# Product brief: remote-control tracked lawn mower

**Who needs it**
- Councils and road authorities, which buy by tender. Their banks are too steep for a ride-on mower, so the operator must stand clear.
- Depots do their own repairs. Bearings and tracks must be catalogue items.

**What it must do**
- Cut 600 mm wide, at a height set from the transmitter, at least from 40 to 140 mm.
- Mow across and climb banks of up to 45°, and travel at 3 km/h.
- Have 1,500 W of rated travel drive in total, and a 24 V electrical system to suit depot chargers.
- Work without stopping to recharge.
- Stop tracks and blade on loss of signal or from a button on the machine, with the blade at rest within 3 s. Hold on the bank with the power off.
- Obey from 50 m away, whichever way it faces.

**Limits**
- Trailer bay: 1,200 mm long, 1,200 mm wide, 700 mm high.
- Mass: 200 kg at most.
- Mean ground pressure: 15 kPa at most, to spare wet verges.
- Works in rain, mud and wet grass, among loose stones.

**What it must fit**
- The cutter uses the vertical-shaft petrol engine that depots stock: four M8 holes on a 203 mm circle, and 13 N m at 3,000 rpm.
- Its crankshaft is 25 mm across with an 8 mm key, runs 90 mm below its shoulder and is tapped M10.

**Making and price**
- 400 a year, at a middle price.
- Built by a small steel fabrication works. There is no money for press tools or moulds, and fitters assemble it with hand tools.

---

**1. What a 45° bank asks of the machine**

I size for the full 200 kg.
- Climbing takes 200 × 9.81 × sin 45° = 1,387 N. At a sprocket pitch radius of 105 mm that is 73 N m a side.
- Staying on such a bank at all takes a grip of 1.0. Turning there at that grip, with 520 mm of track on the ground, adds about 22 N m, so 95 N m at worst.
- Across the bank, everything hung in the frame pushes sideways with 0.7 of its weight.

**2. Electric tracks, petrol blade**

- *All battery* loses. An hour at 1.5 kW travel and 4 kW cutting is 5.5 kWh, or about twenty 12 V 24 Ah blocks at 7 kg each: 140 kg.
- *Shafts or belts from engine to tracks* lose because of decision 3: the engine moves with the deck, and cables follow that more easily.
- So the engine turns the blade directly and a 28 V, 1.5 kW alternator by belt. Two blocks in series cover the peaks.
- Each track has a 750 W motor, a 30:1 planetary reducer and a spring-applied brake. Rated torque is 2.75 × 30 × 0.9 = 74 N m against 73. Rolling resistance comes on top and draws on the short-time peak, which is 110 against 95. That leaves 15 for rolling; how long the motors stand it must be worked out from their heating. The brake holds 6 × 30 = 180 N m.
- The sprocket has 11 teeth at 60 mm pitch. At 87 rpm that gives 3.4 km/h.

**3. The engine rides on the deck**

With the engine fixed to the frame, a belt would have to follow the deck through its whole lift, and the blade would need its own spindle. I bolt the engine to the deck and the blade to its crankshaft. The price is about 52 kg to lift: 17 engine, 5 alternator, and an estimated 30 of deck.

- The blade is 42CrMo4, 5 mm thick and hardened. Its tips clear the skirt by 12 mm.
- Two M6 class 4.6 bolts drive it. They shear at 2 × 20 mm² × 240 MPa × 26 mm = 250 N m; a 25 mm shaft yields near 600.
- The blade's middle is raised 10 mm, so these bolt heads lie above the cutting plane.
- The alternator slides 23 mm in to fit its belt and 12 mm out to tension it.

**4. Lifting the deck level**

A simple hinge with the same arm would tilt the blade by the 33° that the arm turns. Four cranks with equal arms make a parallelogram instead.

- The arms reach 251 mm back and 40 mm down. Over 33° the deck drops 130 mm and moves 62 mm forward, under the bumper but still 2 mm behind its front face.
- Raised, the deck needs 52 × 9.81 × 0.251 = 128 N m. Two 1,500 N actuators on an 88 mm effective lever give 264. Lowered, it is 96 against 239, or 130 heading down a 45° bank.
- A cross tube joins the front cranks. A tie rod on each side works the rear crank and is in tension while lifting. Even both actuators' 3,000 N in one rod is 82 MPa on its M8 thread, so 8 mm rod is enough.
- Self-locking screws hold the height. The actuators' own switches end the travel, with about 3 mm of rod to spare before the cranks meet.

**5. Tracks that spare the verge**

- Two 150 mm tracks press with 200 × 9.81 / (2 × 150 × 520 mm²) = 12.6 kPa. Tracks 100 mm wide would give 19 and fail.
- Three road wheels a side run without springs. Each is two 2.5 mm spun dishes welded to a hub, straddling the track's guide teeth. The narrow idler runs between them.
- Each wheel has two sealed 6204 bearings on a hollow axle, clamped by one M12 through bolt.
- The idler's fork slides in a sleeve on an M12 screw. Right back, it has moved 43 mm and the track comes off over the idler.

**6. A frame that forgives welding**

- Rails, struts and cross tubes are S235 tube, 40 × 40 × 3. Turned bosses stop the bolts from crushing the rails and cross tubes.
- One folded 4 mm channel a side carries all three wheels between its flanges.
- Welded widths vary, so each axle and crank pivot has a shim pack of 0 to 4 mm.
- A 6 mm eye stands across the top of each rail, near the machine's middle, and takes a 10 mm shackle for a winch line. If the tracks lose all grip at 45°, the line pulls with 1,387 N. At 17 mm above the rail that bends the eye's 28 mm foot at 30 MPa. The line runs about 55 mm above the track.

**7. Stones, feet and clippings**

- A 2.5 mm skirt ends 8 mm below the cutting plane. Five rubber flaps close the front and end 10 mm below it.
- Two 16 mm bars behind the front flaps, one above the other, keep flaps and toes off the blade. The upper one alone would end 12 mm above the cutting plane, and a toe could slip below it. The lower one ends level with the skirt's edge and leaves a gap of 4 mm between them. It bends more grass, which the blade's wings must lift again; mowing must show how well they do.
- Clippings leave by three flapped windows at the rear.

**8. The rear box and the stop circuit**

- Batteries, controller and switches sit in a 2 mm sheet box. Its lid overhangs the end walls and lies on foam tape.
- The stop button has two contacts. One feeds the main contactor. The other is the only feed of the track brakes, blade brake, starter solenoid and the ignition and lift relays, and it enables the motor bridges. A welded contactor therefore cannot keep the machine moving.
- A stuck controller could miss a lost signal. So the board carries a separate watchdog, a pulse detector with a relay, in the feed behind the button's second contact. It opens 0.2 s after the receiver's last pulse. The receiver's fail-safe is set to stop its pulses, not to send preset ones.
- One aerial stands outside the front wall and one outside the rear, since steel shades each from the other side.
- Battery leads are 25 mm², with a 150 A main fuse; the peak is 122 A. Leads to the deck hang in loops from the box's front wall and are clipped to the alternator guard, so they follow the lift.

**Making, at 400 a year**
- Plates and sheet parts: laser-cut, then folded or rolled where needed. This needs no dedicated tools.
- Tubes: sawn and drilled. Bumper: bent.
- Wheel dishes: spun over a former. Hubs are bored after welding, so weld distortion does not reach the bearing seats.
- Sprockets: sand-cast ductile iron, with only the hub machined.
- Bushes, pivot sleeves, axles, pulley and blade adapter: turned.
- Flaps and battery pads: cut on steel-rule dies.
- Bought: engine, alternator, gearmotors, actuators, tracks, bearings, batteries, radio and switchgear.

**Assembly and service**
1. Weld the frame, forks, wheels, yoke, deck and box in jigs, then coat them.
2. Fit wheels, forks, gearmotors and sprockets.
3. Shim and bolt on the yoke and rear cranks.
4. Build up the deck on a bench with engine, alternator, belt, guards and blade. Hang it on the cranks, then fit tie rods and actuators.
5. Put on the tracks with the forks right back, then tension them.
6. Fit the box and its electrics, then the batteries, their strap and the lid.

The batteries slide out over a low rear lip once lid and strap are off. A new alternator belt means removing blade, adapter and belt pan.

**Check against the brief**
- Cut 600 mm: met, the blade's tips turn on a 600 mm circle.
- Height 40 to 140 mm: met, 30 to 160 above the lug tips.
- 3 km/h: met on the level, 3.4. **Missed** on long hard climbs, at most 3.4 × 54 / 78 = 2.4, once the controller slows the tracks. Holding 3 there takes about 69 A from the alternator, or the buyer must agree to less.
- 1,500 W and 24 V: met, 2 × 750 W and two 12 V blocks in series.
- Mowing across 45°: to be tested. I estimate sideways tipping at about 60°. The engine's maker must confirm that it gets oil and fuel at 45°, or another engine is needed.
- Climbing 45°: **missed**. The peak torque is there, but I estimate that it tips backward at about 45° with the deck down and 39° with it raised. Steep banks must be mown across. Turning there still points it uphill, so it must get a rear skid, for which the bay leaves about 165 mm. Its reach, and tipping forward on the way down, must be worked out from the measured centre of mass.
- No recharging stops: to be tested. At full rating the motors draw 78 A and the alternator gives 54, so long hard climbs at full speed would drain the batteries. The controller therefore slows the tracks as battery voltage, averaged over 10 s, falls from 25 V, and stops them at 23. The alternator keeps up at 54 / 78 of full speed, so at about 24.4 V, with the batteries roughly half charged; that costs speed on the climb. The alternator also takes about 1.9 of the engine's 4.1 kW at full output, which leaves the blade 2.2 against the 4 in decision 2. Full cuts on such climbs need slower travel still, or a stronger engine.
- Stop button: met by its two contacts. Loss of signal: to be tested, since it works through the receiver's fail-safe; the watchdog then stops tracks and blade even if the controller is stuck. Blade in 3 s: to be tested; with flywheel, pulleys and alternator rotor, about 0.064 kg m² × 314 rad/s / 8 N m gives 2.5 s. After a lost signal the watchdog adds 0.2, which leaves the receiver 0.3 s to stop its pulses. If it takes longer, the flywheel brake must be stronger.
- Holding with the power off: to be tested. The brakes suffice, 180 N m against 73, but at 45° the lugs must find a grip of 1.0. Wet grass may give less, so the frame has an eye on each side for a winch line from the top of the bank, which must be used until pull tests show grip to spare.
- Radio at 50 m: to be tested.
- Trailer bay: met, about 1,035 × 1,025 mm, and 601 mm high at the starter grip with the deck raised, or 643 with the transmitter left on the box.
- 200 kg: to be tested. The design figure is 170, but a part-by-part tally comes nearer 187 and leaves out the skid, so the first machine must be weighed with it on.
- 15 kPa: met, 12.6 at 200 kg.
- Rain, mud and loose stones: to be tested.
- Engine interface and catalogue spares: met, four M8 on 203 mm, 25 mm bores with 8 mm keyways, 6204 bearings and 150 × 60 × 36 tracks.
- Hand tools: met for all that is bolted; whether bearings, bushes and clinch nuts go in without a press must be tried.
- Price: not costed; it must be before release.

Two more trade-offs. The cut ends 212 mm inside each side of the machine, so it cannot trim along a wall. The drives have no speed feedback, so the operator corrects the line.

One open point is not in the model that follows yet, and holds up its release: the rear skid. So do the costing, the buyer's answer on climbing speed and the engine maker's on tilt.

design.py (build123d, millimetres) builds the pieces and their assembly, and ends with product, the parts list, where each made piece names the folder of its shop programs. Its other words: bodies: what moves as one, the first standing still; joins: how the copies of a body hold; joints: a tree, each at 0 in the pose drawn; loops: pins that close a linkage; couples: gears, screws, belts and cables; rolls: how it runs on the floor; cables: drawn only; order: each copy with the way it comes from, and how far; show: about six seconds of the product at work; along: threaded on before the wire is fixed; yearly: how many are made in a year; spec: the ratings, loads, sizes and flows of such a product; drives: what moves each axis; tools: tool points with their payload. Part 1 of 3:

FILE: design.py
"""Remote-control tracked mower. x points to the rear, y to the right; zero is on the ground under the middle road wheels."""
from math import asin, atan2, cos, degrees, dist, pi, radians, sin, tan

from build123d import *


SIDES = (-1, 1)  # left, right; each size named ..._Y is measured outward from the middle
CUT = Mode.SUBTRACT
PLATE, M12_PITCH = 6, 1.75
SHIM = 2  # nominal height of a shim pack; the fitter takes 0 to 4 in steps of 0.5, to suit the welded widths

# Track, 150 x 60 x 36 links
TRACK_Y, TRACK_W, PITCH, LINKS = 437, 150, 60, 36
BELT_T, CORD, LUG_H = 10, 4, 15
GUIDE_GAP, GUIDE_T, GUIDE_H, POCKET = 32, 10, 24, (37, 22)
SAG = (-80, 306, 2500)  # lowest x, z and radius of the top run

# Road wheels and idlers
WHEEL_R, WHEEL_X, WHEEL_GAP, WHEEL_RIM = 80, (-260, 0, 260), 56, 30
WHEEL_Z = WHEEL_R + BELT_T + LUG_H
IDLER_R, IDLER_X, IDLER_RIM = 70, -377, 15
TYRE_T, TYRE_PLAY, TYRE_LAND = 5, 0.2, 3  # the idler's tread bears on the bars and on the belt beside the pockets
IDLER_DISH_R = IDLER_R - TYRE_T - TYRE_PLAY
DISH_T, DISH_BEND = 2.5, 6
DISH_CONE, DISH_CONE_R = 12, (33, 56)  # a road wheel's web is coned toward the hub's middle, against the guides' side thrust
HUB_D, HUB_BORE, WHEEL_HUB_L, IDLER_HUB_L = 55, 41, 104, 68
BEARING_BORE, BEARING_D, BEARING_W, BEARING_RING = 20, 47, 14, 28.6  # 6204
SEAT_D, JOURNAL_D = BEARING_D - 0.02, BEARING_BORE - 0.01  # N7 for the ring that turns, g6 for the one that stands
SEAT_FLOAT = 0.5  # one seat is deeper than its bearing, so that no length error goes through the balls
AXLE_D, AXLE_BORE, AXLE_SHORT = 25, 13, 0.5  # each end stops inside its spacer, so that the through bolt clamps the inner rings
SPACER_D, SPACER_BORE, SPACER_L, SPACER_EDGE, SMALL_EDGE = 28, 20.5, 9, 0.5, 0.3
WHEEL_SPAN, IDLER_SPAN = WHEEL_HUB_L + 2 * SPACER_L, IDLER_HUB_L + 2 * SPACER_L
FORK_Y = TRACK_Y - SHIM / 2  # channel and fork are wider than their wheel by a shim pack, on the inner side

# Sprocket and gearmotor
SPROCKET_X, SPROCKET_Z, TEETH, ROOT_R, TIP_R, SPROCKET_W = 369, 238, 11, 101, 112, 22
RIM_R, WEB_T, WINDOWS, WINDOW_R, SPOKE_W = 88, 10, 4, (42, 80), 26
SPROCKET_HUB_D, SPROCKET_HUB_L, END_WASHER_D = 46, 66, 36
SHAFT_D, KEY_W, KEY_H, KEY_SEAT, KEYWAY_TO = 25, 8, 7, 4, 15.8  # DIN 6885 key, 8 x 7
MOTOR_PLATE_Y, MOTOR_PLATE_T, PILOT_D, MOTOR_PCD = 380, 10, 80, 100
REDUCER_D, REDUCER_L, MOTOR_D, MOTOR_L, BRAKE_L, RATIO = 120, 110, 100, 150, 45, 30

# Frame
TUBE, TUBE_WALL, TUBE_R = 40, 3, 6  # EN 10219 square tube
RAIL_Y, RAIL_Z, RAIL_FRONT, BOX_FRONT = 310, 352, -498, 215
RAIL_IN, RAIL_OUT, RAIL_TOP = RAIL_Y - TUBE / 2, RAIL_Y + TUBE / 2, RAIL_Z + TUBE / 2
BUMPER_STRAIGHT, BUMPER_R, BUMPER_ANGLE, BUMPER_END, BUMPER_VENT_Y = 670, 120, 45, 25, 290
STRUT_X, STRUT_LEAN, STRUT_TOP, NOTCH_R = (-225, 192), 20, 366, 5.5
CHANNEL_T, CHANNEL_TOP, CHANNEL_HALF = 4, 205, 246
CHANNEL_W = WHEEL_SPAN + SHIM + 2 * CHANNEL_T
STUB_Y, STUB_TOP = 324, CHANNEL_TOP + TUBE
STRUT_Y = RAIL_OUT + (STRUT_TOP - STUB_TOP) * tan(radians(STRUT_LEAN)) - TUBE / 2 / cos(radians(STRUT_LEAN))
STRUT_RISE = STRUT_TOP - 3 - STUB_TOP
SLEEVE_T, SLEEVE_PLAY, SLEEVE_L, CAP_T = 3, 2, 196, 12
SLEEVE_W, SLEEVE_H = TUBE + SLEEVE_PLAY + 2 * SLEEVE_T, TUBE + SLEEVE_PLAY + SLEEVE_T
FRONT_STUB_L, REAR_STUB_L = TRACK_Y - SLEEVE_W / 2 - STUB_Y, MOTOR_PLATE_Y - STUB_Y
IDLER_Z = CHANNEL_TOP + TUBE / 2
FORK_REACH, FORK_H, SLIDER_L, TENSION_L = 80, 74, 192, 100
GUSSET_W, GUSSET_H, MUD_WINDOW = 100, 55, (140, 48)
RAIL_BOSS_HOLE, BOX_BOSS_HOLE, BOSS_PLAY, WELD_CHAMFER = 22, 16, 0.1, 1.5  # bosses keep the bolts from crushing the tubes
LOWER_TUBE_X = 270
WINCH_EYE_X, WINCH_EYE_H, WINCH_EYE_R, WINCH_EYE_HOLE = 20, 17, 15, 14  # for a 10 mm shackle
VENT_D, BUMPER_VENT_D, SLIDER_DRAIN_X = 6, 8, 25

# Deck lift
FRONT_PIVOT_X, REAR_PIVOT_X = -375, -93
ARM_X, ARM_DROP = 251, 40  # raised, the arms leave the actuators room to reach their switches; the deck swings 62 forward as it drops, and stays behind the bumper
LEVER_R, LIFT_TUBE_AT, LIFT_TUBE_D, LIFT_TUBE_WALL, LIFT = 89, (-45, 111), 22, 3, 33  # LIFT is the cranks' turn in degrees over the actuators' whole stroke: the cut goes from 160 down to 30
BOLT_HOLE, PIN_D, PIN_HOLE = 12.5, 8, 8.2
BUSH_BORE, BUSH_SEAT, BUSH_D, BUSH_FLANGE_D, BUSH_FLANGE, BUSH_NOSE = 18, 24, 24.06, 32, 2, 1  # bronze stands out of both faces of a crank
PIVOT_D, PIVOT_FLOAT = 17.85, 0.5
PIVOT_L = BUSH_NOSE + PLATE + BUSH_FLANGE + 2 * PIVOT_FLOAT
PIVOT_Y = RAIL_IN - SHIM - PIVOT_L
HANGER_Y = PIVOT_Y - SHIM - PLATE
CRANK_Y, CHEEK_Y, LEVER_PIN_L = PIVOT_Y + PIVOT_FLOAT + BUSH_NOSE, 328, 60
CLEVIS, CLEVIS_SLOT, CLEVIS_L, TIE_THREAD = 16, 32, 48, 30  # DIN 71752, 8 x 32
TIE_Y, TIE_L = CRANK_Y + PLATE / 2, REAR_PIVOT_X - FRONT_PIVOT_X - 2 * (CLEVIS_SLOT + 1)
ACTUATOR_AT, EYE_W, ROD_D, BRACKET_T, STROKE = (-177, 410), 14, 20, 5, 50
LEVER_PIN_AT = (FRONT_PIVOT_X, RAIL_Z + LEVER_R)
ACTUATOR_L = dist(ACTUATOR_AT, LEVER_PIN_AT)
ACTUATOR_SLOPE = degrees(atan2(LEVER_PIN_AT[1] - ACTUATOR_AT[1], ACTUATOR_AT[0] - LEVER_PIN_AT[0]))
EYE_SPACER_D, EYE_SPACER_L = 14, 10.8

# Deck, with the crankshaft's axis as its origin
ENGINE_X, DECK_Z, DECK_T, DECK_R, DECK_FRONT, DECK_HALF, DECK_LIP = -110, 288, 3, 315, -352, 298, 42
SKIRT_T, SKIRT_H, DECK_REAR, OUTLET_HALF, OUTLET_CORNER = 2.5, 133, 332, 212, 30  # the skirt ends 8 below the cutting plane
OUTLET_W, OUTLET_Z = 100, (170, 236)  # a window behind each rear flap lets the clippings out
TOE_BAR_D, TOE_BAR_AT = 16, (-330, 180, 160)  # x, and z of each of two bars that keep feet and flaps off the blade; the lower one ends level with the skirt
RIB_T, RIB_H, RIB_X, RIB_Y, RIB_FOOT = 3, 45, -118, 102, 28  # the ribs lift the deck's first mode above 75 Hz
HANGER_TABS, TAB_L, TAB_PLAY = (-70, 70), 30, 0.3  # tabs and slots set the hangers' width
ENGINE_PLATE_T, ENGINE_PCD = 4, 203  # four M8 on the engine's standard base circle
ENGINE_Z = DECK_Z + ENGINE_PLATE_T
DECK_BOLT_Y = 158
WELD_NUT_H, WELD_NUT_COLLAR, WELD_NUT_HOLE = 6.5, (10.4, 0.9), 10.6  # DIN 929 M8: its collar centres it in the deck
FRONT_BOLTS = [(-282, y) for y in (-135, 0, 135)]
SIDE_BOLTS = [(x, s * 122) for x in (-88, 70) for s in SIDES]
GUARD_BOLTS = [(x, s * DECK_BOLT_Y) for x in (150, 225) for s in SIDES]
RIB_FROM, RIB_TO = RIB_X + RIB_T, DECK_REAR - SKIRT_T
RIB_MIDDLE, PAN_BOLT_X, PAN_BOLT_Y = (RIB_FROM + RIB_TO) / 2, (-190, 0, 190), RIB_Y + 18
PAN_BOLTS = [(RIB_MIDDLE + x, s * PAN_BOLT_Y) for x in PAN_BOLT_X for s in SIDES]
FLAPS, FLAP_PITCH, FLAP_H, FLAP_T, FLAP_HOLES, FLAP_BOLT_Z, STRIP_T = 5, 119, 128, 5, 60, 264, 3
FLAP_Y = [(k - (FLAPS - 1) / 2) * FLAP_PITCH for k in range(FLAPS)]
REAR_FLAP_Y = FLAP_Y[1:-1]
FLAP_BOLT_Y, REAR_BOLT_Y = ([y + s * FLAP_HOLES / 2 for y in row for s in SIDES] for row in (FLAP_Y, REAR_FLAP_Y))
ALTERNATOR_X, ALTERNATOR_BOLTS, ALTERNATOR_EAR = 204, (80, 160), 10
SLIDE_IN, TAKE_UP = 23, 12  # ISO 155: in to put a belt on, out as it stretches
BOLT_NECK, NECK_SLOT = (8.2, 3), 9  # ISO 8678 M8: its short square neck ends inside the engine plate
BELT_Z, PULLEY_D, SMALL_PULLEY_D, PULLEY_W, PULLEY_L, PULLEY_HUB_D = 266, 114, 79, 16, 30, 45
GROOVE_TOP, GROOVE_DEPTH, GROOVE_ANGLE, V_BELT_H = 9.7, 11, 38, 8  # ISO 4183 groove SPZ
SHOULDER_Z, CRANK_TIP_Z = 285, 195
BLADE_Z, BLADE_T, BLADE_HALF, BLADE_EDGE, BLADE_BEVEL, BLADE_BOLTS = 160, 5, 298, (175, -35), 30, 52
BLADE_RISE, BLADE_STEP = 10, (60, 110)  # its middle is raised, so that the bolt heads lie above the cutting plane
BLADE_SEAT = BLADE_Z + BLADE_RISE
WING_X, WING_FOOT, WING_W, WING_ANGLE = (210, 294), 8, 28, 40
RELIEF_FROM, RELIEF_Y, RELIEF_R = 130, 5, 15  # a round relief ends the wing's bend, clear of the blade's middle line
ADAPTER_D, ADAPTER_FLANGE_D, ADAPTER_FLANGE, ADAPTER_RELIEF = 45, 70, 14, 33
ADAPTER_L = SHOULDER_Z - PULLEY_L - BLADE_SEAT - BLADE_T
ADAPTER_GRIP = SHOULDER_Z - PULLEY_L - CRANK_TIP_Z
GUARD_T, GUARD_X, GUARD_HALF, GUARD_H, FOOT_Y = 1.5, (132, 278), 140, 235, 175
GUARD_SLOTS, GUARD_ROWS, SLOT_L, GUARD_WINDOW = 7, (30, 66, 142, 178), 30, (203, 104, 46, 26)
THROTTLE_AT, THROTTLE_HOLES = (205, 195), 76
CONDUIT, SHEATH, CLIP_T, CLIP_X, ROOF_CLIP_Y, SIDE_CLIP_Z = 16, 8, 2, 262, -50, 148  # the two leads to the deck and their clips

# Rear box
SHEET, BOX_REAR, BOX_FLOOR, BOX_TOP, BOX_HALF, BOX_CREST, BOX_EAVE = 2, 395, 305, 570, 333, 287, 470
BOX_BOLT_Y, STRAP_BOLT_Y, LIP_TOP = 260, 200, 315
WALL_FLANGE, SEAL_W, SEAL_T, SEAL_GAP = 16, 10, 3, 2  # foam tape under the lid, squeezed by a third
FRONT_SCREWS = [(y, 555) for y in (-310, 0, 310)]
REAR_SCREWS = [(s * y, z) for s in SIDES for y, z in ((196, 330), (310, 330), (310, 446))]
FAN_AT, FAN, FAN_T, FAN_HOLES, GRILLE_T = (287, 440), 92, 25, 82.5, 4  # standard 92 mm fan
SOCKET_AT, SOCKET_HOLES = (272, 529), 38
SMALL_GLANDS, CONDUIT_GLAND = [(-302, 474), (302, 474), (105, 528)], (-296, 436)  # M16 and M25, in the front wall
FLOOR_GLANDS, DRAINS = [(310, s * 242) for s in SIDES], [(345, s * 315) for s in SIDES]  # M25
BATTERY, BATTERY_Y = (166, 175, 125), 87.5  # 12 V 24 Ah block
BATTERY_X = BOX_REAR - 2 * SHEET - BATTERY[0] / 2  # a pad on the front wall presses it against the rear lip
PAD, PAD_T, PAD_SQUEEZE = (100, 30), 12, 4  # firm sponge, which still presses on a block that is 2 over or under size
STRAP_H = BATTERY[2] + PAD_T - PAD_SQUEEZE + SHEET
BOARD, BOARD_T, BOARD_AT, STANDOFF_L = (340, 100), 2, (-100, 510), 12
BOARD_CORNER, BOARD_HOLE = 3, 4.3
BOARD_HOLES = [(u, v) for u in (-164, -55, 55, 164) for v in (-44, 44)]
PLUGS = {"L+": (-118, -26), "R+": (-30, -26), "L-": (-118, 38), "R-": (-30, 38), "ML1": (-118, -9.5), "ML2": (-82, -9.5), "MR1": (-30, -9.5), "MR2": (6, -9.5), "RECEIVER": (36, 43), "STOP": (140, -43),
         "LA": (76, -43), "LB": (92, -43), "FAN1": (108, -43), "FAN2": (120, -43), "BRAKE1": (162, -22), "BRAKE2": (162, -10), "STARTER": (162, 6), "BLADE": (162, 22), "IGNITION": (146, 42)}  # on the board, v downward
RECEIVER_AT, FRONT_AERIAL_AT, REAR_AERIAL_AT, AERIAL_HOLE = (180, 490), (255, 526), (-268, 430), 12.3  # an aerial outside each side of the steel
CONTACTOR_AT, FUSE_AT, CONTACTOR_EARS, FUSE_EARS = (360, 256), (356, -250), 72, 96
PANEL_AT, PANEL_HOLE = [(-228, 385), (236, 425), (-228, 430)], 22.3  # key switch, stop button (alone on the right) and voltmeter: IEC 60947 22 mm devices
CONTROL_FUSE_AT, PANEL_EDGE, PANEL_TOP, LID_NOTCH = (-268, 385), 183, 462, (208, 288, 452)
PANEL = Plane.YZ.offset(BOX_REAR - SHEET)
CLINCH_HOLE, STANDOFF_HOLE = 6.4, 7.1  # M5 clinch nut, M4 clinch standoff


# ---------------------------------------------------------------- outlines and simple features
def tangents(circles):
    """The direction of the straight from each circle (x, y, r) to the next."""
    return [atan2(b[1] - a[1], b[0] - a[0]) + asin((a[2] - b[2]) / dist(a[:2], b[:2])) for a, b in zip(circles, [*circles[1:], circles[0]])]


def on_circle(circle, heading):
    return (circle[0] + circle[2] * sin(heading), circle[1] - circle[2] * cos(heading))


def sweep_angle(circle, before, after):
    return (after - before) % (2 * pi) if circle[2] > 0 else -((before - after) % (2 * pi))


def wrap(*circles):
    """The face inside a band drawn anticlockwise round circles (x, y, r); r < 0 is a hollow, r = 0 a corner."""
    heads, edges = tangents(circles), []
    for k, circle in enumerate(circles):
        before, after = heads[k - 1], heads[k]
        if circle[2]:
            middle = before + sweep_angle(circle, before, after) / 2
            edges.append(Edge.make_three_point_arc(*(on_circle(circle, h) for h in (before, middle, after))))
        edges.append(Edge.make_line(on_circle(circle, after), on_circle(circles[(k + 1) % len(circles)], after)))
    return Face(Wire(edges))


def corner_circle(a, b, c, r):
    """The circle of radius r in the corner at b; its radius is negative where the way turns right."""
    into, out = atan2(b[1] - a[1], b[0] - a[0]), atan2(c[1] - b[1], c[0] - b[0])
    turn = (out - into + pi) % (2 * pi) - pi
    way, reach = (1 if turn > 0 else -1), r / cos(turn / 2)
    return (b[0] - way * reach * sin(into + turn / 2), b[1] + way * reach * cos(into + turn / 2), way * r)


def outline(*corners):
    """A polygon of corners (x, y) or (x, y, radius)."""
    pairs = list(zip(corners, [*corners[1:], corners[0]]))
    if sum(a[0] * b[1] - a[1] * b[0] for a, b in pairs) < 0:
        corners = corners[::-1]
    return wrap(*(corner_circle(corners[k - 1], p, corners[(k + 1) % len(corners)], p[2] if len(p) > 2 else 0) for k, p in enumerate(corners)))


def folded(points, t, radius):
    """The section of a bent sheet: one face follows the points, the metal lies to their left, and radius is inside the bends."""
    def across(p, a, b):
        heading = atan2(b[1] - a[1], b[0] - a[0])
        return (p[0] - t * sin(heading), p[1] + t * cos(heading), 0)
    bends = [corner_circle(a, b, c, radius + t if corner_circle(a, b, c, 1)[2] > 0 else radius) for a, b, c in zip(points, points[1:], points[2:])]
    back = [(x, y, t - r) for x, y, r in bends[::-1]]
    return wrap((*points[0], 0), *bends, (*points[-1], 0), across(points[-1], *points[-2:]), *back, across(points[0], *points[:2]))


def lathe(*profile, mode=Mode.ADD, at=Location()):
    """Revolves corners (r, z) or (r, z, radius) about Z."""
    add(at * Solid.revolve(Plane.XZ * outline(*profile), 360, Axis.Z), mode=mode)


def rod(d, a, b, mode=Mode.ADD):
    """A cylinder from point a to point b."""
    way = Vector(b) - Vector(a)
    add(Solid.make_cylinder(d / 2, way.length, Plane(a, z_dir=way)), mode=mode)


def disc(d, z0, z1, at=(0, 0), mode=Mode.ADD):
    rod(d, (*at, z0), (*at, z1), mode)


def rounded(x0, x1, y0, y1, r=0):
    return outline((x0, y0, r), (x1, y0, r), (x1, y1, r), (x0, y1, r))


def block(x0, x1, y0, y1, z0, z1, r=0, crown=0, mode=Mode.ADD):
    """A block with upright corners of radius r, and a top edge of radius crown."""
    solid = Solid.extrude(Pos(0, 0, z0) * rounded(x0, x1, y0, y1, r), (0, 0, z1 - z0))
    add(solid.fillet(crown, solid.edges().group_by(Axis.Z)[-1]) if crown else solid, mode=mode)


def across_y(section, y0, y1, mode=Mode.ADD):
    """Extrudes a section drawn in x and z from y0 to y1."""
    extrude(Plane.XZ.offset(-y0) * section, y1 - y0, dir=(0, 1, 0), mode=mode)


def along_x(section, x0, x1, mode=Mode.ADD):
    """Extrudes a section drawn in y and z from x0 to x1."""
    extrude(Plane.YZ.offset(x0) * section, x1 - x0, dir=(1, 0, 0), mode=mode)


def square(a, b=None):
    return [(i * a / 2, j * (b or a) / 2) for i in SIDES for j in SIDES]


def on_pcd(d):
    return square(d * cos(pi / 4))


def tube_section(size=TUBE, wall=TUBE_WALL, r=TUBE_R):
    h = size / 2
    return Face(rounded(-h, h, -h, h, r).outer_wire(), [rounded(wall - h, h - wall, wall - h, h - wall, r - wall).outer_wire()])


def flat_plate(shape, t, holes=()):
    """A plate on z = 0 with holes (x, y, d)."""
    with BuildPart() as p:
        with BuildSketch():
            add(shape)
            for x, y, d in holes:
                with Locations((x, y)):
                    Circle(d / 2, mode=CUT)
        extrude(amount=t)
    return p.part


def ring(bore, d, length, edge=0):
    with BuildPart() as p:
        disc(d, 0, length)
        disc(bore, 0, length, mode=CUT)
        if edge:
            chamfer(p.edges().filter_by(GeomType.CIRCLE).group_by(SortBy.RADIUS)[-1], edge)
    return p.part


# ---------------------------------------------------------------- frame
def make_rail():
    with BuildPart() as p:
        along_x(tube_section(), 0, BOX_FRONT - RAIL_FRONT)
        for x in (FRONT_PIVOT_X, REAR_PIVOT_X):
            rod(RAIL_BOSS_HOLE, (x - RAIL_FRONT, -TUBE, 0), (x - RAIL_FRONT, TUBE, 0), CUT)
    return p.part


def make_bumper():
    with BuildPart() as p:
        with BuildLine() as path:
            middle = Line((0, -BUMPER_STRAIGHT / 2), (0, BUMPER_STRAIGHT / 2))
            for s in SIDES:
                bend = JernArc(middle @ (s > 0), (0, s), BUMPER_R, -s * BUMPER_ANGLE)
                Line(bend @ 1, bend @ 1 + (bend % 1) * BUMPER_END)
        way = Wire(path.edges())
        sweep(Plane(way @ 0, x_dir=(0, 0, 1), z_dir=way % 0) * tube_section(), way)
        for s in SIDES:
            disc(BUMPER_VENT_D, 0, TUBE, (0, s * BUMPER_VENT_Y), CUT)
    return p.part


def cross_tube(half, bolt_y):
    with BuildPart() as p:
        across_y(tube_section(), -half, half)
        for s in SIDES:
            disc(BOX_BOSS_HOLE, -TUBE, TUBE, (0, s * bolt_y), CUT)
    return p.part


def make_upper_cross_tube():
    return cross_tube(RAIL_IN, BOX_BOLT_Y)


def make_lower_cross_tube():
    return cross_tube(MOTOR_PLATE_Y, STRAP_BOLT_Y)


def make_rail_boss():
    return ring(BOLT_HOLE, RAIL_BOSS_HOLE - BOSS_PLAY, TUBE, WELD_CHAMFER)


def make_box_boss():
    return ring(9, BOX_BOSS_HOLE - BOSS_PLAY, TUBE, WELD_CHAMFER)


def strut_point(y, z):
    """A point of the frame's cross section, in the strut's own y and z."""
    a, y, z = radians(STRUT_LEAN), y - STRUT_Y, z - STUB_TOP
    return (y * cos(a) + z * sin(a), z * cos(a) - y * sin(a))


def make_strut():
    """Leans outward from the rail, which lies in its notch, to the top of a stub."""
    top, underside = STUB_TOP + STRUT_RISE, RAIL_Z - TUBE / 2
    keep = [(RAIL_IN - 20, STUB_TOP), (TRACK_Y, STUB_TOP), (TRACK_Y, top), (RAIL_OUT, top), (RAIL_OUT, underside, NOTCH_R), (RAIL_IN - 20, underside)]
    with BuildPart() as p:
        extrude(Pos(0, 0, -TUBE) * tube_section(), STRUT_RISE + 2 * TUBE, dir=(0, 0, 1))
        along_x(outline(*((*strut_point(*c[:2]), *c[2:]) for c in keep)), -TUBE, TUBE, Mode.INTERSECT)
    return p.part


def stub(length):
    with BuildPart() as p:
        extrude(tube_section(), length, dir=(0, 0, 1))
        rod(VENT_D, (0, -TUBE, STRUT_Y - STUB_Y), (0, TUBE, STRUT_Y - STUB_Y), CUT)  # vents and drains the strut
    return p.part


def make_front_stub():
    return stub(FRONT_STUB_L)


def make_rear_stub():
    return stub(REAR_STUB_L)


def make_track_channel():
    """An upturned channel whose flanges are the side plates; its origin is on the middle wheel's axis."""
    top, half, nose, foot, arch = CHANNEL_TOP - WHEEL_Z, CHANNEL_W / 2, 297, -38, -3
    side = [(30, foot, 10), (130, arch, 200), (230, foot, 10), (nose, foot, 18), (CHANNEL_HALF, top - 14), (CHANNEL_HALF, top + 5)]
    with BuildPart() as p:
        along_x(folded([(half, foot - 5), (half, top), (-half, top), (-half, foot - 5)], CHANNEL_T, CHANNEL_T), -nose, nose)
        across_y(outline(*side, *((-x, *rest) for x, *rest in side[::-1])), -CHANNEL_W, CHANNEL_W, Mode.INTERSECT)
        for x in WHEEL_X:
            rod(BOLT_HOLE, (x, -CHANNEL_W, 0), (x, CHANNEL_W, 0), CUT)
        with BuildSketch(Plane.XZ):  # mud leaves through the inner flange
            with Locations(*((x / 2, 44) for x in WHEEL_X if x)):
                SlotOverall(*MUD_WINDOW)
        extrude(amount=CHANNEL_W, mode=CUT)
    return p.part


def make_motor_plate():
    front, foot, top, r = STRUT_X[1] - TUBE / 2 - 6 - SPROCKET_X, CHANNEL_TOP - SPROCKET_Z, BOX_FLOOR + 6 - SPROCKET_Z, 68
    shape = wrap((front, foot, 0), (-80, foot - 12, -12), (0, 0, r), (-70, top - 10, 10), (front + 30, top - 25, 10), (front + 4, 20, 4))
    return flat_plate(shape, MOTOR_PLATE_T, [(0, 0, PILOT_D + 0.4), *((x, y, 9) for x, y in on_pcd(MOTOR_PCD))])


def make_gusset():
    """Braces the motor plate across the channel; its x points outward."""
    return flat_plate(outline((0, 0), (GUSSET_W, 0), (GUSSET_W, 8), (12, GUSSET_H), (0, GUSSET_H)), PLATE)


def make_sleeve():
    """A folded hood, stitch-welded on the channel's top, z = 0: it has no seam inside."""
    h = SLEEVE_W / 2
    with BuildPart() as p:
        along_x(folded([(h, 0), (h, SLEEVE_H), (-h, SLEEVE_H), (-h, 0)], SLEEVE_T, SLEEVE_T), 0, SLEEVE_L)
    return p.part


def make_sleeve_cap():
    w, foot, r = SLEEVE_W / 2, -TUBE / 2, 2 * SLEEVE_T
    return flat_plate(outline((-w, foot), (w, foot), (w, foot + SLEEVE_H, r), (-w, foot + SLEEVE_H, r)), CAP_T, [(0, 0, 12)])  # tapped M12


def make_actuator_bracket():
    foot = RAIL_TOP - ACTUATOR_AT[1]
    return flat_plate(wrap((-5, foot, 0), (40, foot, 0), (2, 0, 12)), BRACKET_T, [(0, 0, PIN_HOLE)])


def make_winch_eye():
    """Stands across a rail's flat top, so that a line from the side pulls along the plate."""
    half = TUBE / 2 - TUBE_R
    return flat_plate(wrap((-half, 0, 0), (half, 0, 0), (0, WINCH_EYE_H, WINCH_EYE_R)), PLATE, [(0, WINCH_EYE_H, WINCH_EYE_HOLE)])


# ---------------------------------------------------------------- idler fork
def make_slider():
    with BuildPart() as p:
        along_x(tube_section(), 0, SLIDER_L)
        disc(VENT_D, -TUBE, 0, (SLIDER_DRAIN_X, 0), CUT)  # drain
    return p.part


def make_slider_plate():
    h = TUBE / 2 - 2
    return flat_plate(rounded(-h, h, -h, h, TUBE_R - 2), PLATE)


def make_fork_plate():
    w, h = (IDLER_SPAN + SHIM) / 2 + PLATE, FORK_H / 2
    return flat_plate(rounded(-w, w, -h, h), PLATE)


def make_fork_cheek():
    return flat_plate(wrap((0, 0, 22), (FORK_REACH, -FORK_H / 2, 0), (FORK_REACH, FORK_H / 2, 0)), PLATE, [(0, 0, BOLT_HOLE)])


# ---------------------------------------------------------------- wheels
def dish(r, rim, depth=0):
    cone = [(DISH_CONE_R[0], -depth), (DISH_CONE_R[1], 0)] if depth else []
    with BuildPart() as p:
        revolve(Plane.XZ * folded([(HUB_D / 2 + 0.1, -depth), *cone, (r, 0), (r, rim)], DISH_T, DISH_BEND), Axis.Z)
    return p.part


def make_wheel_dish():
    return dish(WHEEL_R, WHEEL_RIM, DISH_CONE)


def make_idler_dish():
    return dish(IDLER_DISH_R, IDLER_RIM - TYRE_LAND)


def make_idler_tyre():
    return ring(2 * (IDLER_R - TYRE_T), 2 * IDLER_R, 2 * IDLER_RIM)


def hub(length):
    """The seat toward +z is the deep one."""
    h, seat = length / 2, SEAT_D / 2

    def half(depth):
        return [(HUB_D / 2, h - 1), (HUB_D / 2 - 1, h), (seat + 0.5, h), (seat, h - 0.5), (seat, h - depth), (HUB_BORE / 2, h - depth)]
    with BuildPart() as p:
        lathe(*half(BEARING_W + SEAT_FLOAT), *((r, -z) for r, z in half(BEARING_W)[::-1]))
    return p.part


def make_wheel_hub():
    return hub(WHEEL_HUB_L)


def make_idler_hub():
    return hub(IDLER_HUB_L)


def axle(span):
    h, r, bore, shoulder = span / 2 - AXLE_SHORT, JOURNAL_D / 2, AXLE_BORE / 2, span / 2 - SPACER_L - BEARING_W
    half = [(AXLE_D / 2, shoulder), (r, shoulder), (r, h - 0.8), (r - 0.8, h), (bore + 0.8, h), (bore, h - 0.8)]
    with BuildPart() as p:
        lathe(*half, *((r, -z) for r, z in half[::-1]))
    return p.part


def make_wheel_axle():
    return axle(WHEEL_SPAN)


def make_idler_axle():
    return axle(IDLER_SPAN)


def make_axle_spacer():
    return ring(SPACER_BORE, SPACER_D, SPACER_L, SPACER_EDGE)


def drafted(section, half, grow):
    """A prism on both sides of z = 0, from section(0) to section(grow) at each end."""
    return [Solid.make_loft([section(0).outer_wire(), (Pos(0, 0, s * half) * section(grow)).outer_wire()], True) for s in SIDES]


def sprocket_casting(stock=0):
    """The sprocket as cast, parted at z = 0, with stock on the hub's ends."""
    w, web, hub_r, end, draft = SPROCKET_W / 2, WEB_T / 2, SPROCKET_HUB_D / 2, SPROCKET_HUB_L / 2 + stock, tan(radians(2))
    half = [(ROOT_R - w * draft, w, 2), (RIM_R, w, 2), (RIM_R - 1, web, 3), (hub_r + 1, web, 5), (hub_r + 1 - (end - web) * draft, end), (0, end)]
    inner, outer = WINDOW_R

    def tooth(grow):
        return outline((ROOT_R - 6, -16 - grow), (TIP_R + grow, -7 - grow, 4 + grow), (TIP_R + grow, 7 + grow, 4 + grow), (ROOT_R - 6, 16 + grow))

    def window(grow):
        with BuildSketch() as s:
            Circle(outer + grow)
            Circle(inner - grow, mode=CUT)
            with Locations((SPOKE_W / 2 - grow, SPOKE_W / 2 - grow)):
                Rectangle(outer, outer, align=Align.MIN, mode=Mode.INTERSECT)
            fillet(s.vertices(), 7 + grow)
        return s.face()

    with BuildPart() as p:
        lathe((ROOT_R, 0), *half, *((r, -z, *rest) for r, z, *rest in half[::-1]))
        add([Rot(0, 0, 360 / TEETH * k) * part for part in drafted(tooth, w - 2, -0.4) for k in range(TEETH)])
        add([Rot(0, 0, 360 / WINDOWS * k) * part for part in drafted(window, web + 1, 0.3) for k in range(WINDOWS)], mode=CUT)
    return p.part


def keyed_bore(z0, z1):
    disc(SHAFT_D, z0, z1, mode=CUT)
    block(0, KEYWAY_TO, -KEY_W / 2, KEY_W / 2, z0, z1, mode=CUT)


def lead_in(d, z, way):
    """A 0.8 chamfer at the mouth of a bore; way is the direction in which it opens."""
    lathe((0, z), (d / 2 + 0.8, z), (d / 2, z - way * 0.8), (0, z - way * 0.8), mode=CUT)


def make_sprocket():
    end = SPROCKET_HUB_L / 2
    with BuildPart() as p:
        add(sprocket_casting())
        keyed_bore(-end, end)
        for s in SIDES:
            lead_in(SHAFT_D, s * end, s)
    return p.part


def make_sprocket_washer():
    return ring(10.5, END_WASHER_D, PLATE)


# ---------------------------------------------------------------- track
def track_circles(grow=0):
    """What the track's inner face runs round, in x and z."""
    circles = [(WHEEL_X[0], WHEEL_Z, WHEEL_R), (WHEEL_X[-1], WHEEL_Z, WHEEL_R), (SPROCKET_X, SPROCKET_Z, ROOT_R), (SAG[0], SAG[1] + SAG[2], -SAG[2]), (IDLER_X, IDLER_Z, IDLER_R)]
    return [(x, z, r + grow) for x, z, r in circles]


def track_stations(phase):
    """A plane on the inner face at each link, counted from where the track meets the sprocket; its z points outward."""
    cords = wrap(*track_circles(CORD)).outer_wire()
    start = cords.param_at_point(on_circle(track_circles(CORD)[2], tangents(track_circles())[1]))
    planes = []
    for k in range(LINKS):
        u = (start + (k + phase) / LINKS) % 1
        point, way = cords @ u, cords % u
        out = Vector(way.Y, 0, -way.X)
        planes.append(Plane(Vector(point.X, 0, point.Y) - out * CORD, x_dir=(way.X, 0, way.Y), z_dir=out))
    return planes


def make_track():
    edge, strip, sunk = TRACK_W / 2 - 1, 17, 3

    def lug_plan(side, grow):
        g = grow
        corners = [(-10 - g, strip - g), (0 + g, strip - g), (5 + g, 34 - g), (16 + g, 37 - g), (16 + g, 45 + g), (5 + g, 50 + g), (-1 + g, edge), (-11 - g, edge), (-6 - g, 42)]
        return outline(*((x, side * y) for x, y in corners)).outer_wire()

    def guide_plan(side, length, thick):
        return rounded(-length / 2, length / 2, *sorted((side * GUIDE_GAP / 2, side * (GUIDE_GAP / 2 + thick))), 2).outer_wire()

    lugs = [Solid.make_loft([Pos(0, 0, BELT_T - sunk) * lug_plan(s, 5), Pos(0, 0, BELT_T + LUG_H) * lug_plan(s, 0)], True) for s in SIDES]
    guides = [Solid.make_loft([Pos(0, 0, sunk) * guide_plan(s, 22, GUIDE_T), Pos(0, 0, -GUIDE_H) * guide_plan(s, 10, 5)], True) for s in SIDES]
    pocket = Box(*POCKET, 4 * BELT_T)
    with BuildPart() as p:
        across_y(Face(wrap(*track_circles(BELT_T)).outer_wire(), [wrap(*track_circles()).outer_wire()]), -TRACK_W / 2, TRACK_W / 2)
        add([plane * pocket for plane in track_stations(0)], mode=CUT)
        add([plane * part for plane in track_stations(0.5) for part in lugs + guides])
    return p.part


# ---------------------------------------------------------------- gearmotor: z points outward from the motor plate's inner face
SHAFT_SHOULDER = TRACK_Y - SPROCKET_HUB_L / 2 - MOTOR_PLATE_Y
SHAFT_END = SHAFT_SHOULDER + SPROCKET_HUB_L - 1
DRIVE_KEY_L, CRANK_KEY_L = 56, 80


def key_seat(z0, z1, x0, x1):
    """A round-ended key along z, from x0 to x1."""
    with BuildSketch() as s:
        with Locations((0, (z0 + z1) / 2)):
            SlotOverall(z1 - z0, KEY_W, rotation=90)
    return Solid.extrude(Plane.YZ.offset(x0) * s.face(), (x1 - x0, 0, 0))


def make_key(length):
    with BuildPart() as p:
        add(key_seat(-length / 2, length / 2, SHAFT_D / 2 - KEY_SEAT, SHAFT_D / 2 - KEY_SEAT + KEY_H))
    return p.part


def make_reducer_case():
    r, nose = REDUCER_D / 2, SHAFT_SHOULDER - 3
    with BuildPart() as p:
        lathe((0, nose), (30, nose, 2), (PILOT_D / 2, MOTOR_PLATE_T + 1), (PILOT_D / 2, 0), (r, 0, 1), (r, -22, 1), (r - 5, -22), (r - 5, 14 - REDUCER_L), (r, 14 - REDUCER_L, 1), (r, -REDUCER_L, 1), (0, -REDUCER_L))
        disc(35.1, -40, nose, mode=CUT)
        disc(90, -84, -40, mode=CUT)
        disc(20.1, -REDUCER_L, -84, mode=CUT)
        for at in on_pcd(MOTOR_PCD):
            disc(8, -18, 0, at, CUT)
    return p.part


def make_reducer_output():
    with BuildPart() as p:
        disc(SHAFT_D, SHAFT_SHOULDER, SHAFT_END)
        chamfer(p.edges().group_by(Axis.Z)[-1], 1)
        disc(35, -40.1, SHAFT_SHOULDER)
        disc(88, -83.9, -40.1)  # planet carrier
        disc(22, -84, -50, mode=CUT)
        disc(10, SHAFT_END - 28, SHAFT_END, mode=CUT)
        middle = SHAFT_SHOULDER + SPROCKET_HUB_L / 2
        add(key_seat(middle - DRIVE_KEY_L / 2, middle + DRIVE_KEY_L / 2, SHAFT_D / 2 - KEY_SEAT, SHAFT_D), mode=CUT)
    return p.part


def make_motor_stator():
    front, back = -REDUCER_L, -REDUCER_L - MOTOR_L
    with BuildPart() as p:
        disc(MOTOR_D, back, front)
        disc(MOTOR_D + 6, front - 14, front)
        disc(MOTOR_D + 6, back, back + 28)
        disc(20.1, back, front, mode=CUT)
        disc(68, back + 16, front - 16, mode=CUT)
        block(-MOTOR_D / 2 - 14, -MOTOR_D / 2 + 8, -14, 14, back + 2, back + 26, 3)  # keyed socket
    return p.part


def make_motor_rotor():
    front, back = -REDUCER_L, -REDUCER_L - MOTOR_L
    with BuildPart() as p:
        disc(20, back - 25, -51)  # from the brake's disc to the sun gear
        disc(66, back + 16.1, front - 16.1)
    return p.part


def make_motor_brake():
    front = -REDUCER_L - MOTOR_L
    with BuildPart() as p:
        lathe((10.05, front), (45, front), (45, front - BRAKE_L, 6), (0, front - BRAKE_L), (0, front - 26), (10.05, front - 26))
    return p.part


# ---------------------------------------------------------------- lift
ARM_END, ARM_ROOT = (ARM_X, -ARM_DROP, 20), (0, 0, 23)
CRANK_HOLES = [(0, 0, BUSH_SEAT), (ARM_X, -ARM_DROP, BUSH_SEAT), (0, LEVER_R, PIN_HOLE)]


def make_front_crank():
    shape = wrap(ARM_ROOT, ARM_END, (48, 46, -26), (0, LEVER_R, 14), (*LIFT_TUBE_AT, 17))
    return flat_plate(shape, PLATE, [*CRANK_HOLES, (*LIFT_TUBE_AT, LIFT_TUBE_D + 0.3)])


def make_rear_crank():
    return flat_plate(wrap(ARM_ROOT, ARM_END, (46, 46, -26), (0, LEVER_R, 14)), PLATE, CRANK_HOLES)


def make_lever_cheek():
    shape = wrap((-22, 52, 2), (12, 62, 3), (0, LEVER_R, 14), (-2, 134, -26), (*LIFT_TUBE_AT, 17))
    return flat_plate(shape, PLATE, [(0, LEVER_R, PIN_HOLE), (*LIFT_TUBE_AT, LIFT_TUBE_D + 0.3)])


LIFT_TUBE_HALF = CHEEK_Y + PLATE + 4


def make_lift_tube():
    with BuildPart() as p:
        rod(LIFT_TUBE_D, (0, -LIFT_TUBE_HALF, 0), (0, LIFT_TUBE_HALF, 0))
        rod(LIFT_TUBE_D - 2 * LIFT_TUBE_WALL, (0, -LIFT_TUBE_HALF, 0), (0, LIFT_TUBE_HALF, 0), CUT)
    return p.part


def make_tube_plug():
    r, bore = LIFT_TUBE_D / 2, LIFT_TUBE_D / 2 - LIFT_TUBE_WALL
    with BuildPart() as p:
        ribs = [corner for z in (-2, -5, -8) for corner in ((bore - 1, z), (bore + 0.02, z), (bore + 0.02, z - 0.8), (bore - 1, z - 2.2))]  # as they sit, folded down from 17 across
        lathe((0, 2), (r, 2, 1.5), (r, 0), (bore - 1, 0), *ribs, (bore - 1, -12), (bore - 2.5, -12), (bore - 2.5, 0), (0, 0))
    return p.part


def make_bush():
    """Its flange lies on z = 0."""
    r, bore, end = BUSH_D / 2, BUSH_BORE / 2, -PLATE - BUSH_NOSE
    with BuildPart() as p:
        lathe((bore, end), (r - 0.5, end), (r, end + 0.5), (r, 0), (BUSH_FLANGE_D / 2, 0), (BUSH_FLANGE_D / 2, BUSH_FLANGE), (bore, BUSH_FLANGE))
    return p.part


def make_pivot_sleeve():
    return ring(BOLT_HOLE, PIVOT_D, PIVOT_L, SMALL_EDGE)


def make_eye_spacer():
    return ring(PIN_HOLE, EYE_SPACER_D, EYE_SPACER_L, SMALL_EDGE)


def make_tie_rod():
    with BuildPart() as p:
        rod(8, (0, 0, 0), (TIE_L, 0, 0))  # M8 at both ends
    return p.part


def make_clevis():
    """Its pin lies along y at the origin, and its M8 thread points to +x."""
    h = CLEVIS / 2
    with BuildPart() as p:
        across_y(outline((-10, -h, 5), (CLEVIS_SLOT + 5, -h), (CLEVIS_SLOT + 5, h), (-10, h, 5)), -h, h)
        rod(14, (CLEVIS_SLOT, 0, 0), (CLEVIS_L, 0, 0))
        block(-10, CLEVIS_SLOT, -4, 4, -h, h, mode=CUT)
        rod(8, (CLEVIS_SLOT, 0, 0), (CLEVIS_L, 0, 0), CUT)
        rod(PIN_D + 0.05, (0, -h, 0), (0, h, 0), CUT)
    return p.part


def make_pin(grip):
    """A clevis pin with a groove for a DIN 6799 clip."""
    r = PIN_D / 2 - 0.02
    with BuildPart() as p:
        lathe((0, 3), (6, 3), (7, 2), (7, 0), (r, 0), (r, -grip), (3, -grip), (3, -grip - 0.75), (r, -grip - 0.75), (r, -grip - 2.2), (r - 0.8, -grip - 3), (0, -grip - 3))
    return p.part


def make_lever_pin():
    """An ISO 7379 shoulder screw, 8 across, with an M6 thread."""
    r = PIN_D / 2 - 0.02
    with BuildPart() as p:
        lathe((0, 5.5), (6, 5.5), (6.5, 5), (6.5, 0), (r, 0), (r, -LEVER_PIN_L), (3, -LEVER_PIN_L), (3, -LEVER_PIN_L - 10.5), (2.5, -LEVER_PIN_L - 11), (0, -LEVER_PIN_L - 11))
        with BuildSketch(Plane.XY.offset(5.5)):
            RegularPolygon(2, 6, major_radius=False)
        extrude(amount=-3.3, mode=CUT)
    return p.part


def make_clip():
    with BuildPart() as p:
        with BuildSketch():
            Circle(6)
            Circle(3, mode=CUT)
            Polygon((0, -2.6), (2, -2.6), (6, -3.6), (6, 3.6), (2, 2.6), (0, 2.6), align=None, mode=CUT)
        extrude(amount=0.7)
    return p.part


def make_actuator_case():
    """Its rear eye is the origin, and the rod leaves toward -x."""
    with BuildPart() as p:
        across_y(outline((-40, -19, 6), (-15, -19, 6), (-15, 64, 8), (-40, 64, 8)), -20, 20)  # gear housing
        across_y(rounded(-34, -33, -20, 65), -21, 21, CUT)  # the seam of its cover
        across_y(rounded(-34, -33, -18.4, 63.4), -19.4, 19.4)
        across_y(wrap((-16, -9, 0), (0, 0, 9), (-16, 9, 0)), -EYE_W / 2, EYE_W / 2)
        along_x(outline((-17, -18, 12), (17, -18, 12), (17, 22, 8), (-17, 22, 8)), -128, -40)  # screw tube
        rod(40, (-47, 0, 43), (-40, 0, 43))
        rod(PIN_D + 0.1, (0, -10, 0), (0, 10, 0), CUT)
        rod(ROD_D + 0.1, (-128, 0, 0), (-42, 0, 0), CUT)
        for y, z in ((-13, 15), (13, 15), (-13, -10), (13, -10)):
            rod(5, (-15, y, z), (-13, y, z))
        for s in SIDES:
            rod(5.5, (-43, s * 15, 26), (-40, s * 15, 26))  # the motor's screws
    return p.part


def make_actuator_motor():
    with BuildPart() as p:
        lathe((0, 0), (19, 0), (19, 62, 4), (7, 62), (7, 66, 1), (0, 66), at=Location(Plane((-47, 0, 43), z_dir=(-1, 0, 0))))
    return p.part


def make_actuator_wiper():
    with BuildPart() as p:
        along_x(outline((-17.5, -18.5, 12), (17.5, -18.5, 12), (17.5, 22.5, 8), (-17.5, 22.5, 8)), -135, -128)
        rod(ROD_D + 0.1, (-135, 0, 0), (-128, 0, 0), CUT)
    return p.part


def make_actuator_rod():
    with BuildPart() as p:
        rod(ROD_D, (-ACTUATOR_L - 9, 0, 0), (-92, 0, 0))
        for s in SIDES:
            block(-ACTUATOR_L - 9, -ACTUATOR_L + 11, *sorted((s * EYE_W / 2, s * ROD_D)), -ROD_D, ROD_D, mode=CUT)
        rod(PIN_D + 0.1, (-ACTUATOR_L, -10, 0), (-ACTUATOR_L, 10, 0), CUT)
    return p.part


# ---------------------------------------------------------------- deck
DECK_CORNER, UNDER_DECK = DECK_FRONT + 12, DECK_Z - DECK_T
HANGER_X = (FRONT_PIVOT_X + ARM_X - ENGINE_X, REAR_PIVOT_X + ARM_X - ENGINE_X)


def deck_plan(inset=0):
    """The skirt's outer face from the left front corner to the right one, as circles; or a face that lies inset from it."""
    r = OUTLET_CORNER
    side = [(DECK_CORNER, -DECK_HALF, 0), (0, 0, DECK_R), (DECK_REAR - r, r - OUTLET_HALF, r)]
    heading = tangents(side)[0]
    side = [(DECK_CORNER - inset * sin(heading), inset * cos(heading) - DECK_HALF, 0), *((x, y, size - inset) for x, y, size in side[1:])]
    return [*side, *((x, -y, size) for x, y, size in side[::-1])]


def inside_skirt(x):
    """Half the width between the skirt's straight sides at x."""
    (x0, y0, _), heading = deck_plan(SKIRT_T)[0], tangents(deck_plan())[0]
    return -y0 - (x - x0) * tan(heading)


def make_deck_top():
    """Its top face is z = 0."""
    with BuildPart() as p:
        with BuildSketch():
            add(wrap(*deck_plan()))
            add(rounded(-100, 276, -95, 95, 20), mode=CUT)  # opening for the belt drive
            add(rounded(-268, -135, -125, 125, 25), mode=CUT)  # lightened where the engine plate doubles it
            with Locations(*FRONT_BOLTS, *SIDE_BOLTS, *GUARD_BOLTS):
                Circle(WELD_NUT_HOLE / 2, mode=CUT)
            with Locations(*((x, s * (HANGER_Y + PLATE / 2)) for x in HANGER_TABS for s in SIDES)):
                Rectangle(TAB_L + TAB_PLAY, PLATE + TAB_PLAY, mode=CUT)
        extrude(amount=-DECK_T)
        across_y(folded([(DECK_CORNER, 0), (DECK_FRONT, 0), (DECK_FRONT, -DECK_LIP)], DECK_T, DECK_T), -DECK_HALF, DECK_HALF)
        for y in FLAP_BOLT_Y:
            rod(6.6, (DECK_FRONT, y, FLAP_BOLT_Z - DECK_Z), (DECK_CORNER, y, FLAP_BOLT_Z - DECK_Z), CUT)
    return p.part


def make_deck_skirt():
    """Its top edge is z = 0. The flat rear wall carries the outlet's flaps, which overlap their windows and only swing outward."""
    section = wrap(*deck_plan(), *((x, y, -r) for x, y, r in deck_plan(SKIRT_T)[::-1]))
    low, high = (z - UNDER_DECK for z in OUTLET_Z)
    with BuildPart() as p:
        extrude(section, SKIRT_H, dir=(0, 0, -1))
        for y in REAR_FLAP_Y:
            along_x(rounded(y - OUTLET_W / 2, y + OUTLET_W / 2, low, high, 12), DECK_R, DECK_REAR, CUT)
        for y in REAR_BOLT_Y:
            rod(6.6, (DECK_R, y, FLAP_BOLT_Z - UNDER_DECK), (DECK_REAR, y, FLAP_BOLT_Z - UNDER_DECK), CUT)
    return p.part


TOE_BAR_HALF, CROSS_RIB_HALF = round(inside_skirt(TOE_BAR_AT[0] - TOE_BAR_D / 2) - 0.05, 1), round(inside_skirt(RIB_X) - 0.05, 1)


def make_toe_bar():
    with BuildPart() as p:
        rod(TOE_BAR_D, (0, -TOE_BAR_HALF, 0), (0, TOE_BAR_HALF, 0))
    return p.part


def make_cross_rib():
    """Its top edge is y = 0."""
    half, taper = CROSS_RIB_HALF, RIB_Y + RIB_FOOT
    return flat_plate(outline((-half, 0), (-half, -25), (-taper, -RIB_H), (taper, -RIB_H), (half, -25), (half, 0)), RIB_T)


def make_deck_rib():
    """One wall of the belt's tunnel; its top edge is z = 0, and its foot points outward."""
    half = (RIB_TO - RIB_FROM) / 2
    with BuildPart() as p:
        along_x(folded([(RIB_Y, 0), (RIB_Y, -RIB_H), (RIB_Y + RIB_FOOT, -RIB_H)], RIB_T, RIB_T), -half, half)
        for x in PAN_BOLT_X:
            disc(6.6, -RIB_H, RIB_T - RIB_H, (x, PAN_BOLT_Y), CUT)
    return p.part


def make_deck_hanger():
    (front, rear), pin = HANGER_X, RAIL_Z - ARM_DROP - DECK_Z
    tabs = [(x + s * TAB_L / 2, z, 0) for x in HANGER_TABS for s, z in ((-1, 0), (-1, -DECK_T), (1, -DECK_T), (1, 0))]
    shape = wrap((front - 95, 0, 0), *tabs, (rear - 115, 0, 0), (rear, pin, 18), (front, pin, 18))
    return flat_plate(shape, PLATE, [(x, pin, BOLT_HOLE) for x in HANGER_X])


def make_engine_plate():
    corners = [(-298, 152, 8), (-190, 152, 20), (-130, FOOT_Y, 20), (250, FOOT_Y, 10), (288, 110, 20)]
    with BuildPart() as p:
        with BuildSketch():
            add(outline(*corners, *((x, -y, r) for x, y, r in corners[::-1])))
            Circle(32, mode=CUT)
            with Locations(*FRONT_BOLTS, *SIDE_BOLTS, *GUARD_BOLTS, *on_pcd(ENGINE_PCD)):
                Circle(4.5, mode=CUT)
            with Locations((ALTERNATOR_X + (TAKE_UP - SLIDE_IN) / 2, 0)):  # the alternator slides to tension its belt
                SlotCenterToCenter(SLIDE_IN + TAKE_UP, SMALL_PULLEY_D + 5, mode=CUT)
                with Locations(*square(*ALTERNATOR_BOLTS)):
                    RectangleRounded(SLIDE_IN + TAKE_UP + NECK_SLOT, NECK_SLOT, 1, mode=CUT)  # holds the square neck of a carriage bolt
        extrude(amount=ENGINE_PLATE_T)
    return p.part

def make_flap():
    w = FLAP_PITCH / 2 - 1.5
    return flat_plate(rounded(-w, w, 14 - FLAP_H, 14, 4), FLAP_T, [(s * FLAP_HOLES / 2, 0, 6.6) for s in SIDES])


def make_flap_strip():
    return flat_plate(rounded(2 - DECK_HALF, DECK_HALF - 2, -13, 13, 3), STRIP_T, [(y, 0, 6.6) for y in FLAP_BOLT_Y])


def make_outlet_strip():
    half = len(REAR_FLAP_Y) * FLAP_PITCH / 2 - 2
    return flat_plate(rounded(-half, half, -13, 13, 3), STRIP_T, [(y, 0, 6.6) for y in REAR_BOLT_Y])


def make_belt_pan():
    """Closes the belt's tunnel from below."""
    half = RIB_Y + RIB_FOOT
    return flat_plate(rounded(RIB_X, RIB_TO - 1, -half, half, 6), GUARD_T, [(0, 0, ADAPTER_D + 6), *((*at, 6.6) for at in PAN_BOLTS)])


def make_alternator_guard():
    (front, rear), t, half = GUARD_X, GUARD_T, GUARD_HALF
    slots = [(front + 36 + 13 * i, z) for i in range(GUARD_SLOTS) for z in GUARD_ROWS]
    x, z, length, height = GUARD_WINDOW
    with BuildPart() as p:
        along_x(folded([(FOOT_Y, t), (half, t), (half, GUARD_H), (-half, GUARD_H), (-half, t), (-FOOT_Y, t)], t, 4), front, rear)
        with BuildSketch(Plane.XZ):
            with Locations(*slots):
                SlotOverall(SLOT_L, 6, rotation=90)
            with Locations((x, z)):
                RectangleRounded(length, height, 2)
        extrude(amount=half + 1, mode=CUT)
        with BuildSketch(Plane.XZ):
            with Locations(*(s for s in slots if s[1] < z)):
                SlotOverall(SLOT_L, 6, rotation=90)
            with Locations(*((THROTTLE_AT[0] + s * THROTTLE_HOLES / 2, THROTTLE_AT[1]) for s in SIDES)):
                Circle(CLINCH_HOLE / 2)
        extrude(amount=-half - 1, mode=CUT)
        for at in GUARD_BOLTS:
            disc(9, 0, t, at, CUT)
        disc(5.5, GUARD_H - t, GUARD_H, (CLIP_X, ROOF_CLIP_Y), CUT)
        rod(5.5, (CLIP_X, half - t, SIDE_CLIP_Z), (CLIP_X, half, SIDE_CLIP_Z), CUT)
    return p.part


def clip_eye(d):
    return (d / 2 + 9, 0, d / 2 + CLIP_T)


def make_cable_clip(d):
    """A rubber-lined P-clip on z = 0, with its screw at the origin."""
    x, _, z = clip_eye(d)
    with BuildPart() as p:
        block(-6, x, -6, 6, 0, CLIP_T)
        rod(d + 2 * CLIP_T - 0.2, (x, -6, z), (x, 6, z))
        rod(d, (x, -6, z), (x, 6, z), CUT)
        disc(5.3, 0, CLIP_T, mode=CUT)
    return p.part


def groove(d):
    """An SPZ groove about z = 0, from its lower lip to its upper."""
    r, top = d / 2, GROOVE_TOP / 2
    root = top - GROOVE_DEPTH * tan(radians(GROOVE_ANGLE / 2))
    return [(r, -top), (r - GROOVE_DEPTH, -root), (r - GROOVE_DEPTH, root), (r, top)]


PULLEY_TOP = SHOULDER_Z - BELT_Z
PULLEY_FOOT = PULLEY_TOP - PULLEY_L


def make_engine_pulley():
    r, hub_r, w = PULLEY_D / 2, PULLEY_HUB_D / 2, PULLEY_W / 2
    with BuildPart() as p:
        lathe((0, PULLEY_FOOT), (hub_r, PULLEY_FOOT), (hub_r, -w), (r, -w), *groove(PULLEY_D), (r, w), (hub_r, w), (hub_r, PULLEY_TOP), (0, PULLEY_TOP))
        keyed_bore(PULLEY_FOOT, PULLEY_TOP)
        lead_in(SHAFT_D, PULLEY_FOOT, -1)
        lead_in(SHAFT_D, PULLEY_TOP, 1)
    return p.part


def make_v_belt():
    def loop(inset, z):
        return (Pos(0, 0, z) * wrap((0, 0, PULLEY_D / 2 - inset), (ALTERNATOR_X, 0, SMALL_PULLEY_D / 2 - inset))).outer_wire()
    top, root = GROOVE_TOP / 2, GROOVE_TOP / 2 - V_BELT_H * tan(radians(GROOVE_ANGLE / 2))
    with BuildPart() as p:
        add(Solid.extrude(Face(loop(0, -top)), (0, 0, GROOVE_TOP)))
        add(Solid.extrude(Face(loop(V_BELT_H, -top)), (0, 0, GROOVE_TOP)), mode=CUT)
        for s in SIDES:
            add(Solid.make_loft([loop(V_BELT_H, s * root), loop(0, s * top)], True), mode=CUT)
    return p.part


def make_blade_adapter():
    r, flange = ADAPTER_D / 2, ADAPTER_FLANGE_D / 2
    with BuildPart() as p:
        lathe((0, 0), (flange, 0), (flange, ADAPTER_FLANGE), (r, ADAPTER_FLANGE, 2), (r, ADAPTER_L - 1), (r - 1, ADAPTER_L), (0, ADAPTER_L))
        keyed_bore(0, ADAPTER_L)
        disc(ADAPTER_RELIEF, 0, ADAPTER_L - ADAPTER_GRIP, mode=CUT)
        lead_in(SHAFT_D, ADAPTER_L, 1)
        for s in SIDES:
            disc(6, 0, ADAPTER_FLANGE, (s * BLADE_BOLTS / 2, 0), CUT)  # tapped M6
    return p.part


def blade_blank():
    """The blade before its edges are ground; z = 0 is the cutting plane. It turns clockwise seen from above, and a wing behind each edge lifts the grass."""
    (start, edge), (inner, outer), (wing_in, wing_out), half, angle = BLADE_EDGE, BLADE_STEP, WING_X, 25, radians(WING_ANGLE)
    end = [(start - 10, -half, 15), (start, edge), (BLADE_HALF, edge), (BLADE_HALF, half), (wing_in, half), (wing_in, RELIEF_Y, RELIEF_R), (RELIEF_FROM, half, 40)]
    side = [(inner, BLADE_RISE), (outer, 0), (BLADE_HALF, 0)]
    section = folded([(half, 0), (half + WING_FOOT, 0), (half + WING_FOOT + WING_W * cos(angle), WING_W * sin(angle))], BLADE_T, 2 * BLADE_T)
    tip = Solid.extrude(Plane.YZ.offset(wing_in) * section, (wing_out - wing_in, 0, 0))
    with BuildPart() as p:
        across_y(folded([*((-x, z) for x, z in side[::-1]), *side], BLADE_T, 2 * BLADE_T), edge, -edge)
        extrude(outline(*end, *((-x, -y, *r) for x, y, *r in end)), BLADE_RISE + BLADE_T, dir=(0, 0, 1), mode=Mode.INTERSECT)
        add([tip, Rot(0, 0, 180) * tip])
        for x, d in ((0, 10.5), *((s * BLADE_BOLTS / 2, 6.4) for s in SIDES)):
            disc(d, BLADE_RISE, BLADE_RISE + BLADE_T, (x, 0), CUT)
    return p.part


def make_blade():
    start, edge = BLADE_EDGE
    bevel = outline((edge, 0), (edge + BLADE_T / tan(radians(BLADE_BEVEL)), BLADE_T), (edge, BLADE_T))
    wedge = Solid.extrude(Plane.YZ.offset(start - 20) * bevel, (BLADE_HALF - start + 25, 0, 0))
    with BuildPart() as p:
        add(blade_blank())
        add([wedge, Rot(0, 0, 180) * wedge], mode=CUT)
    return p.part
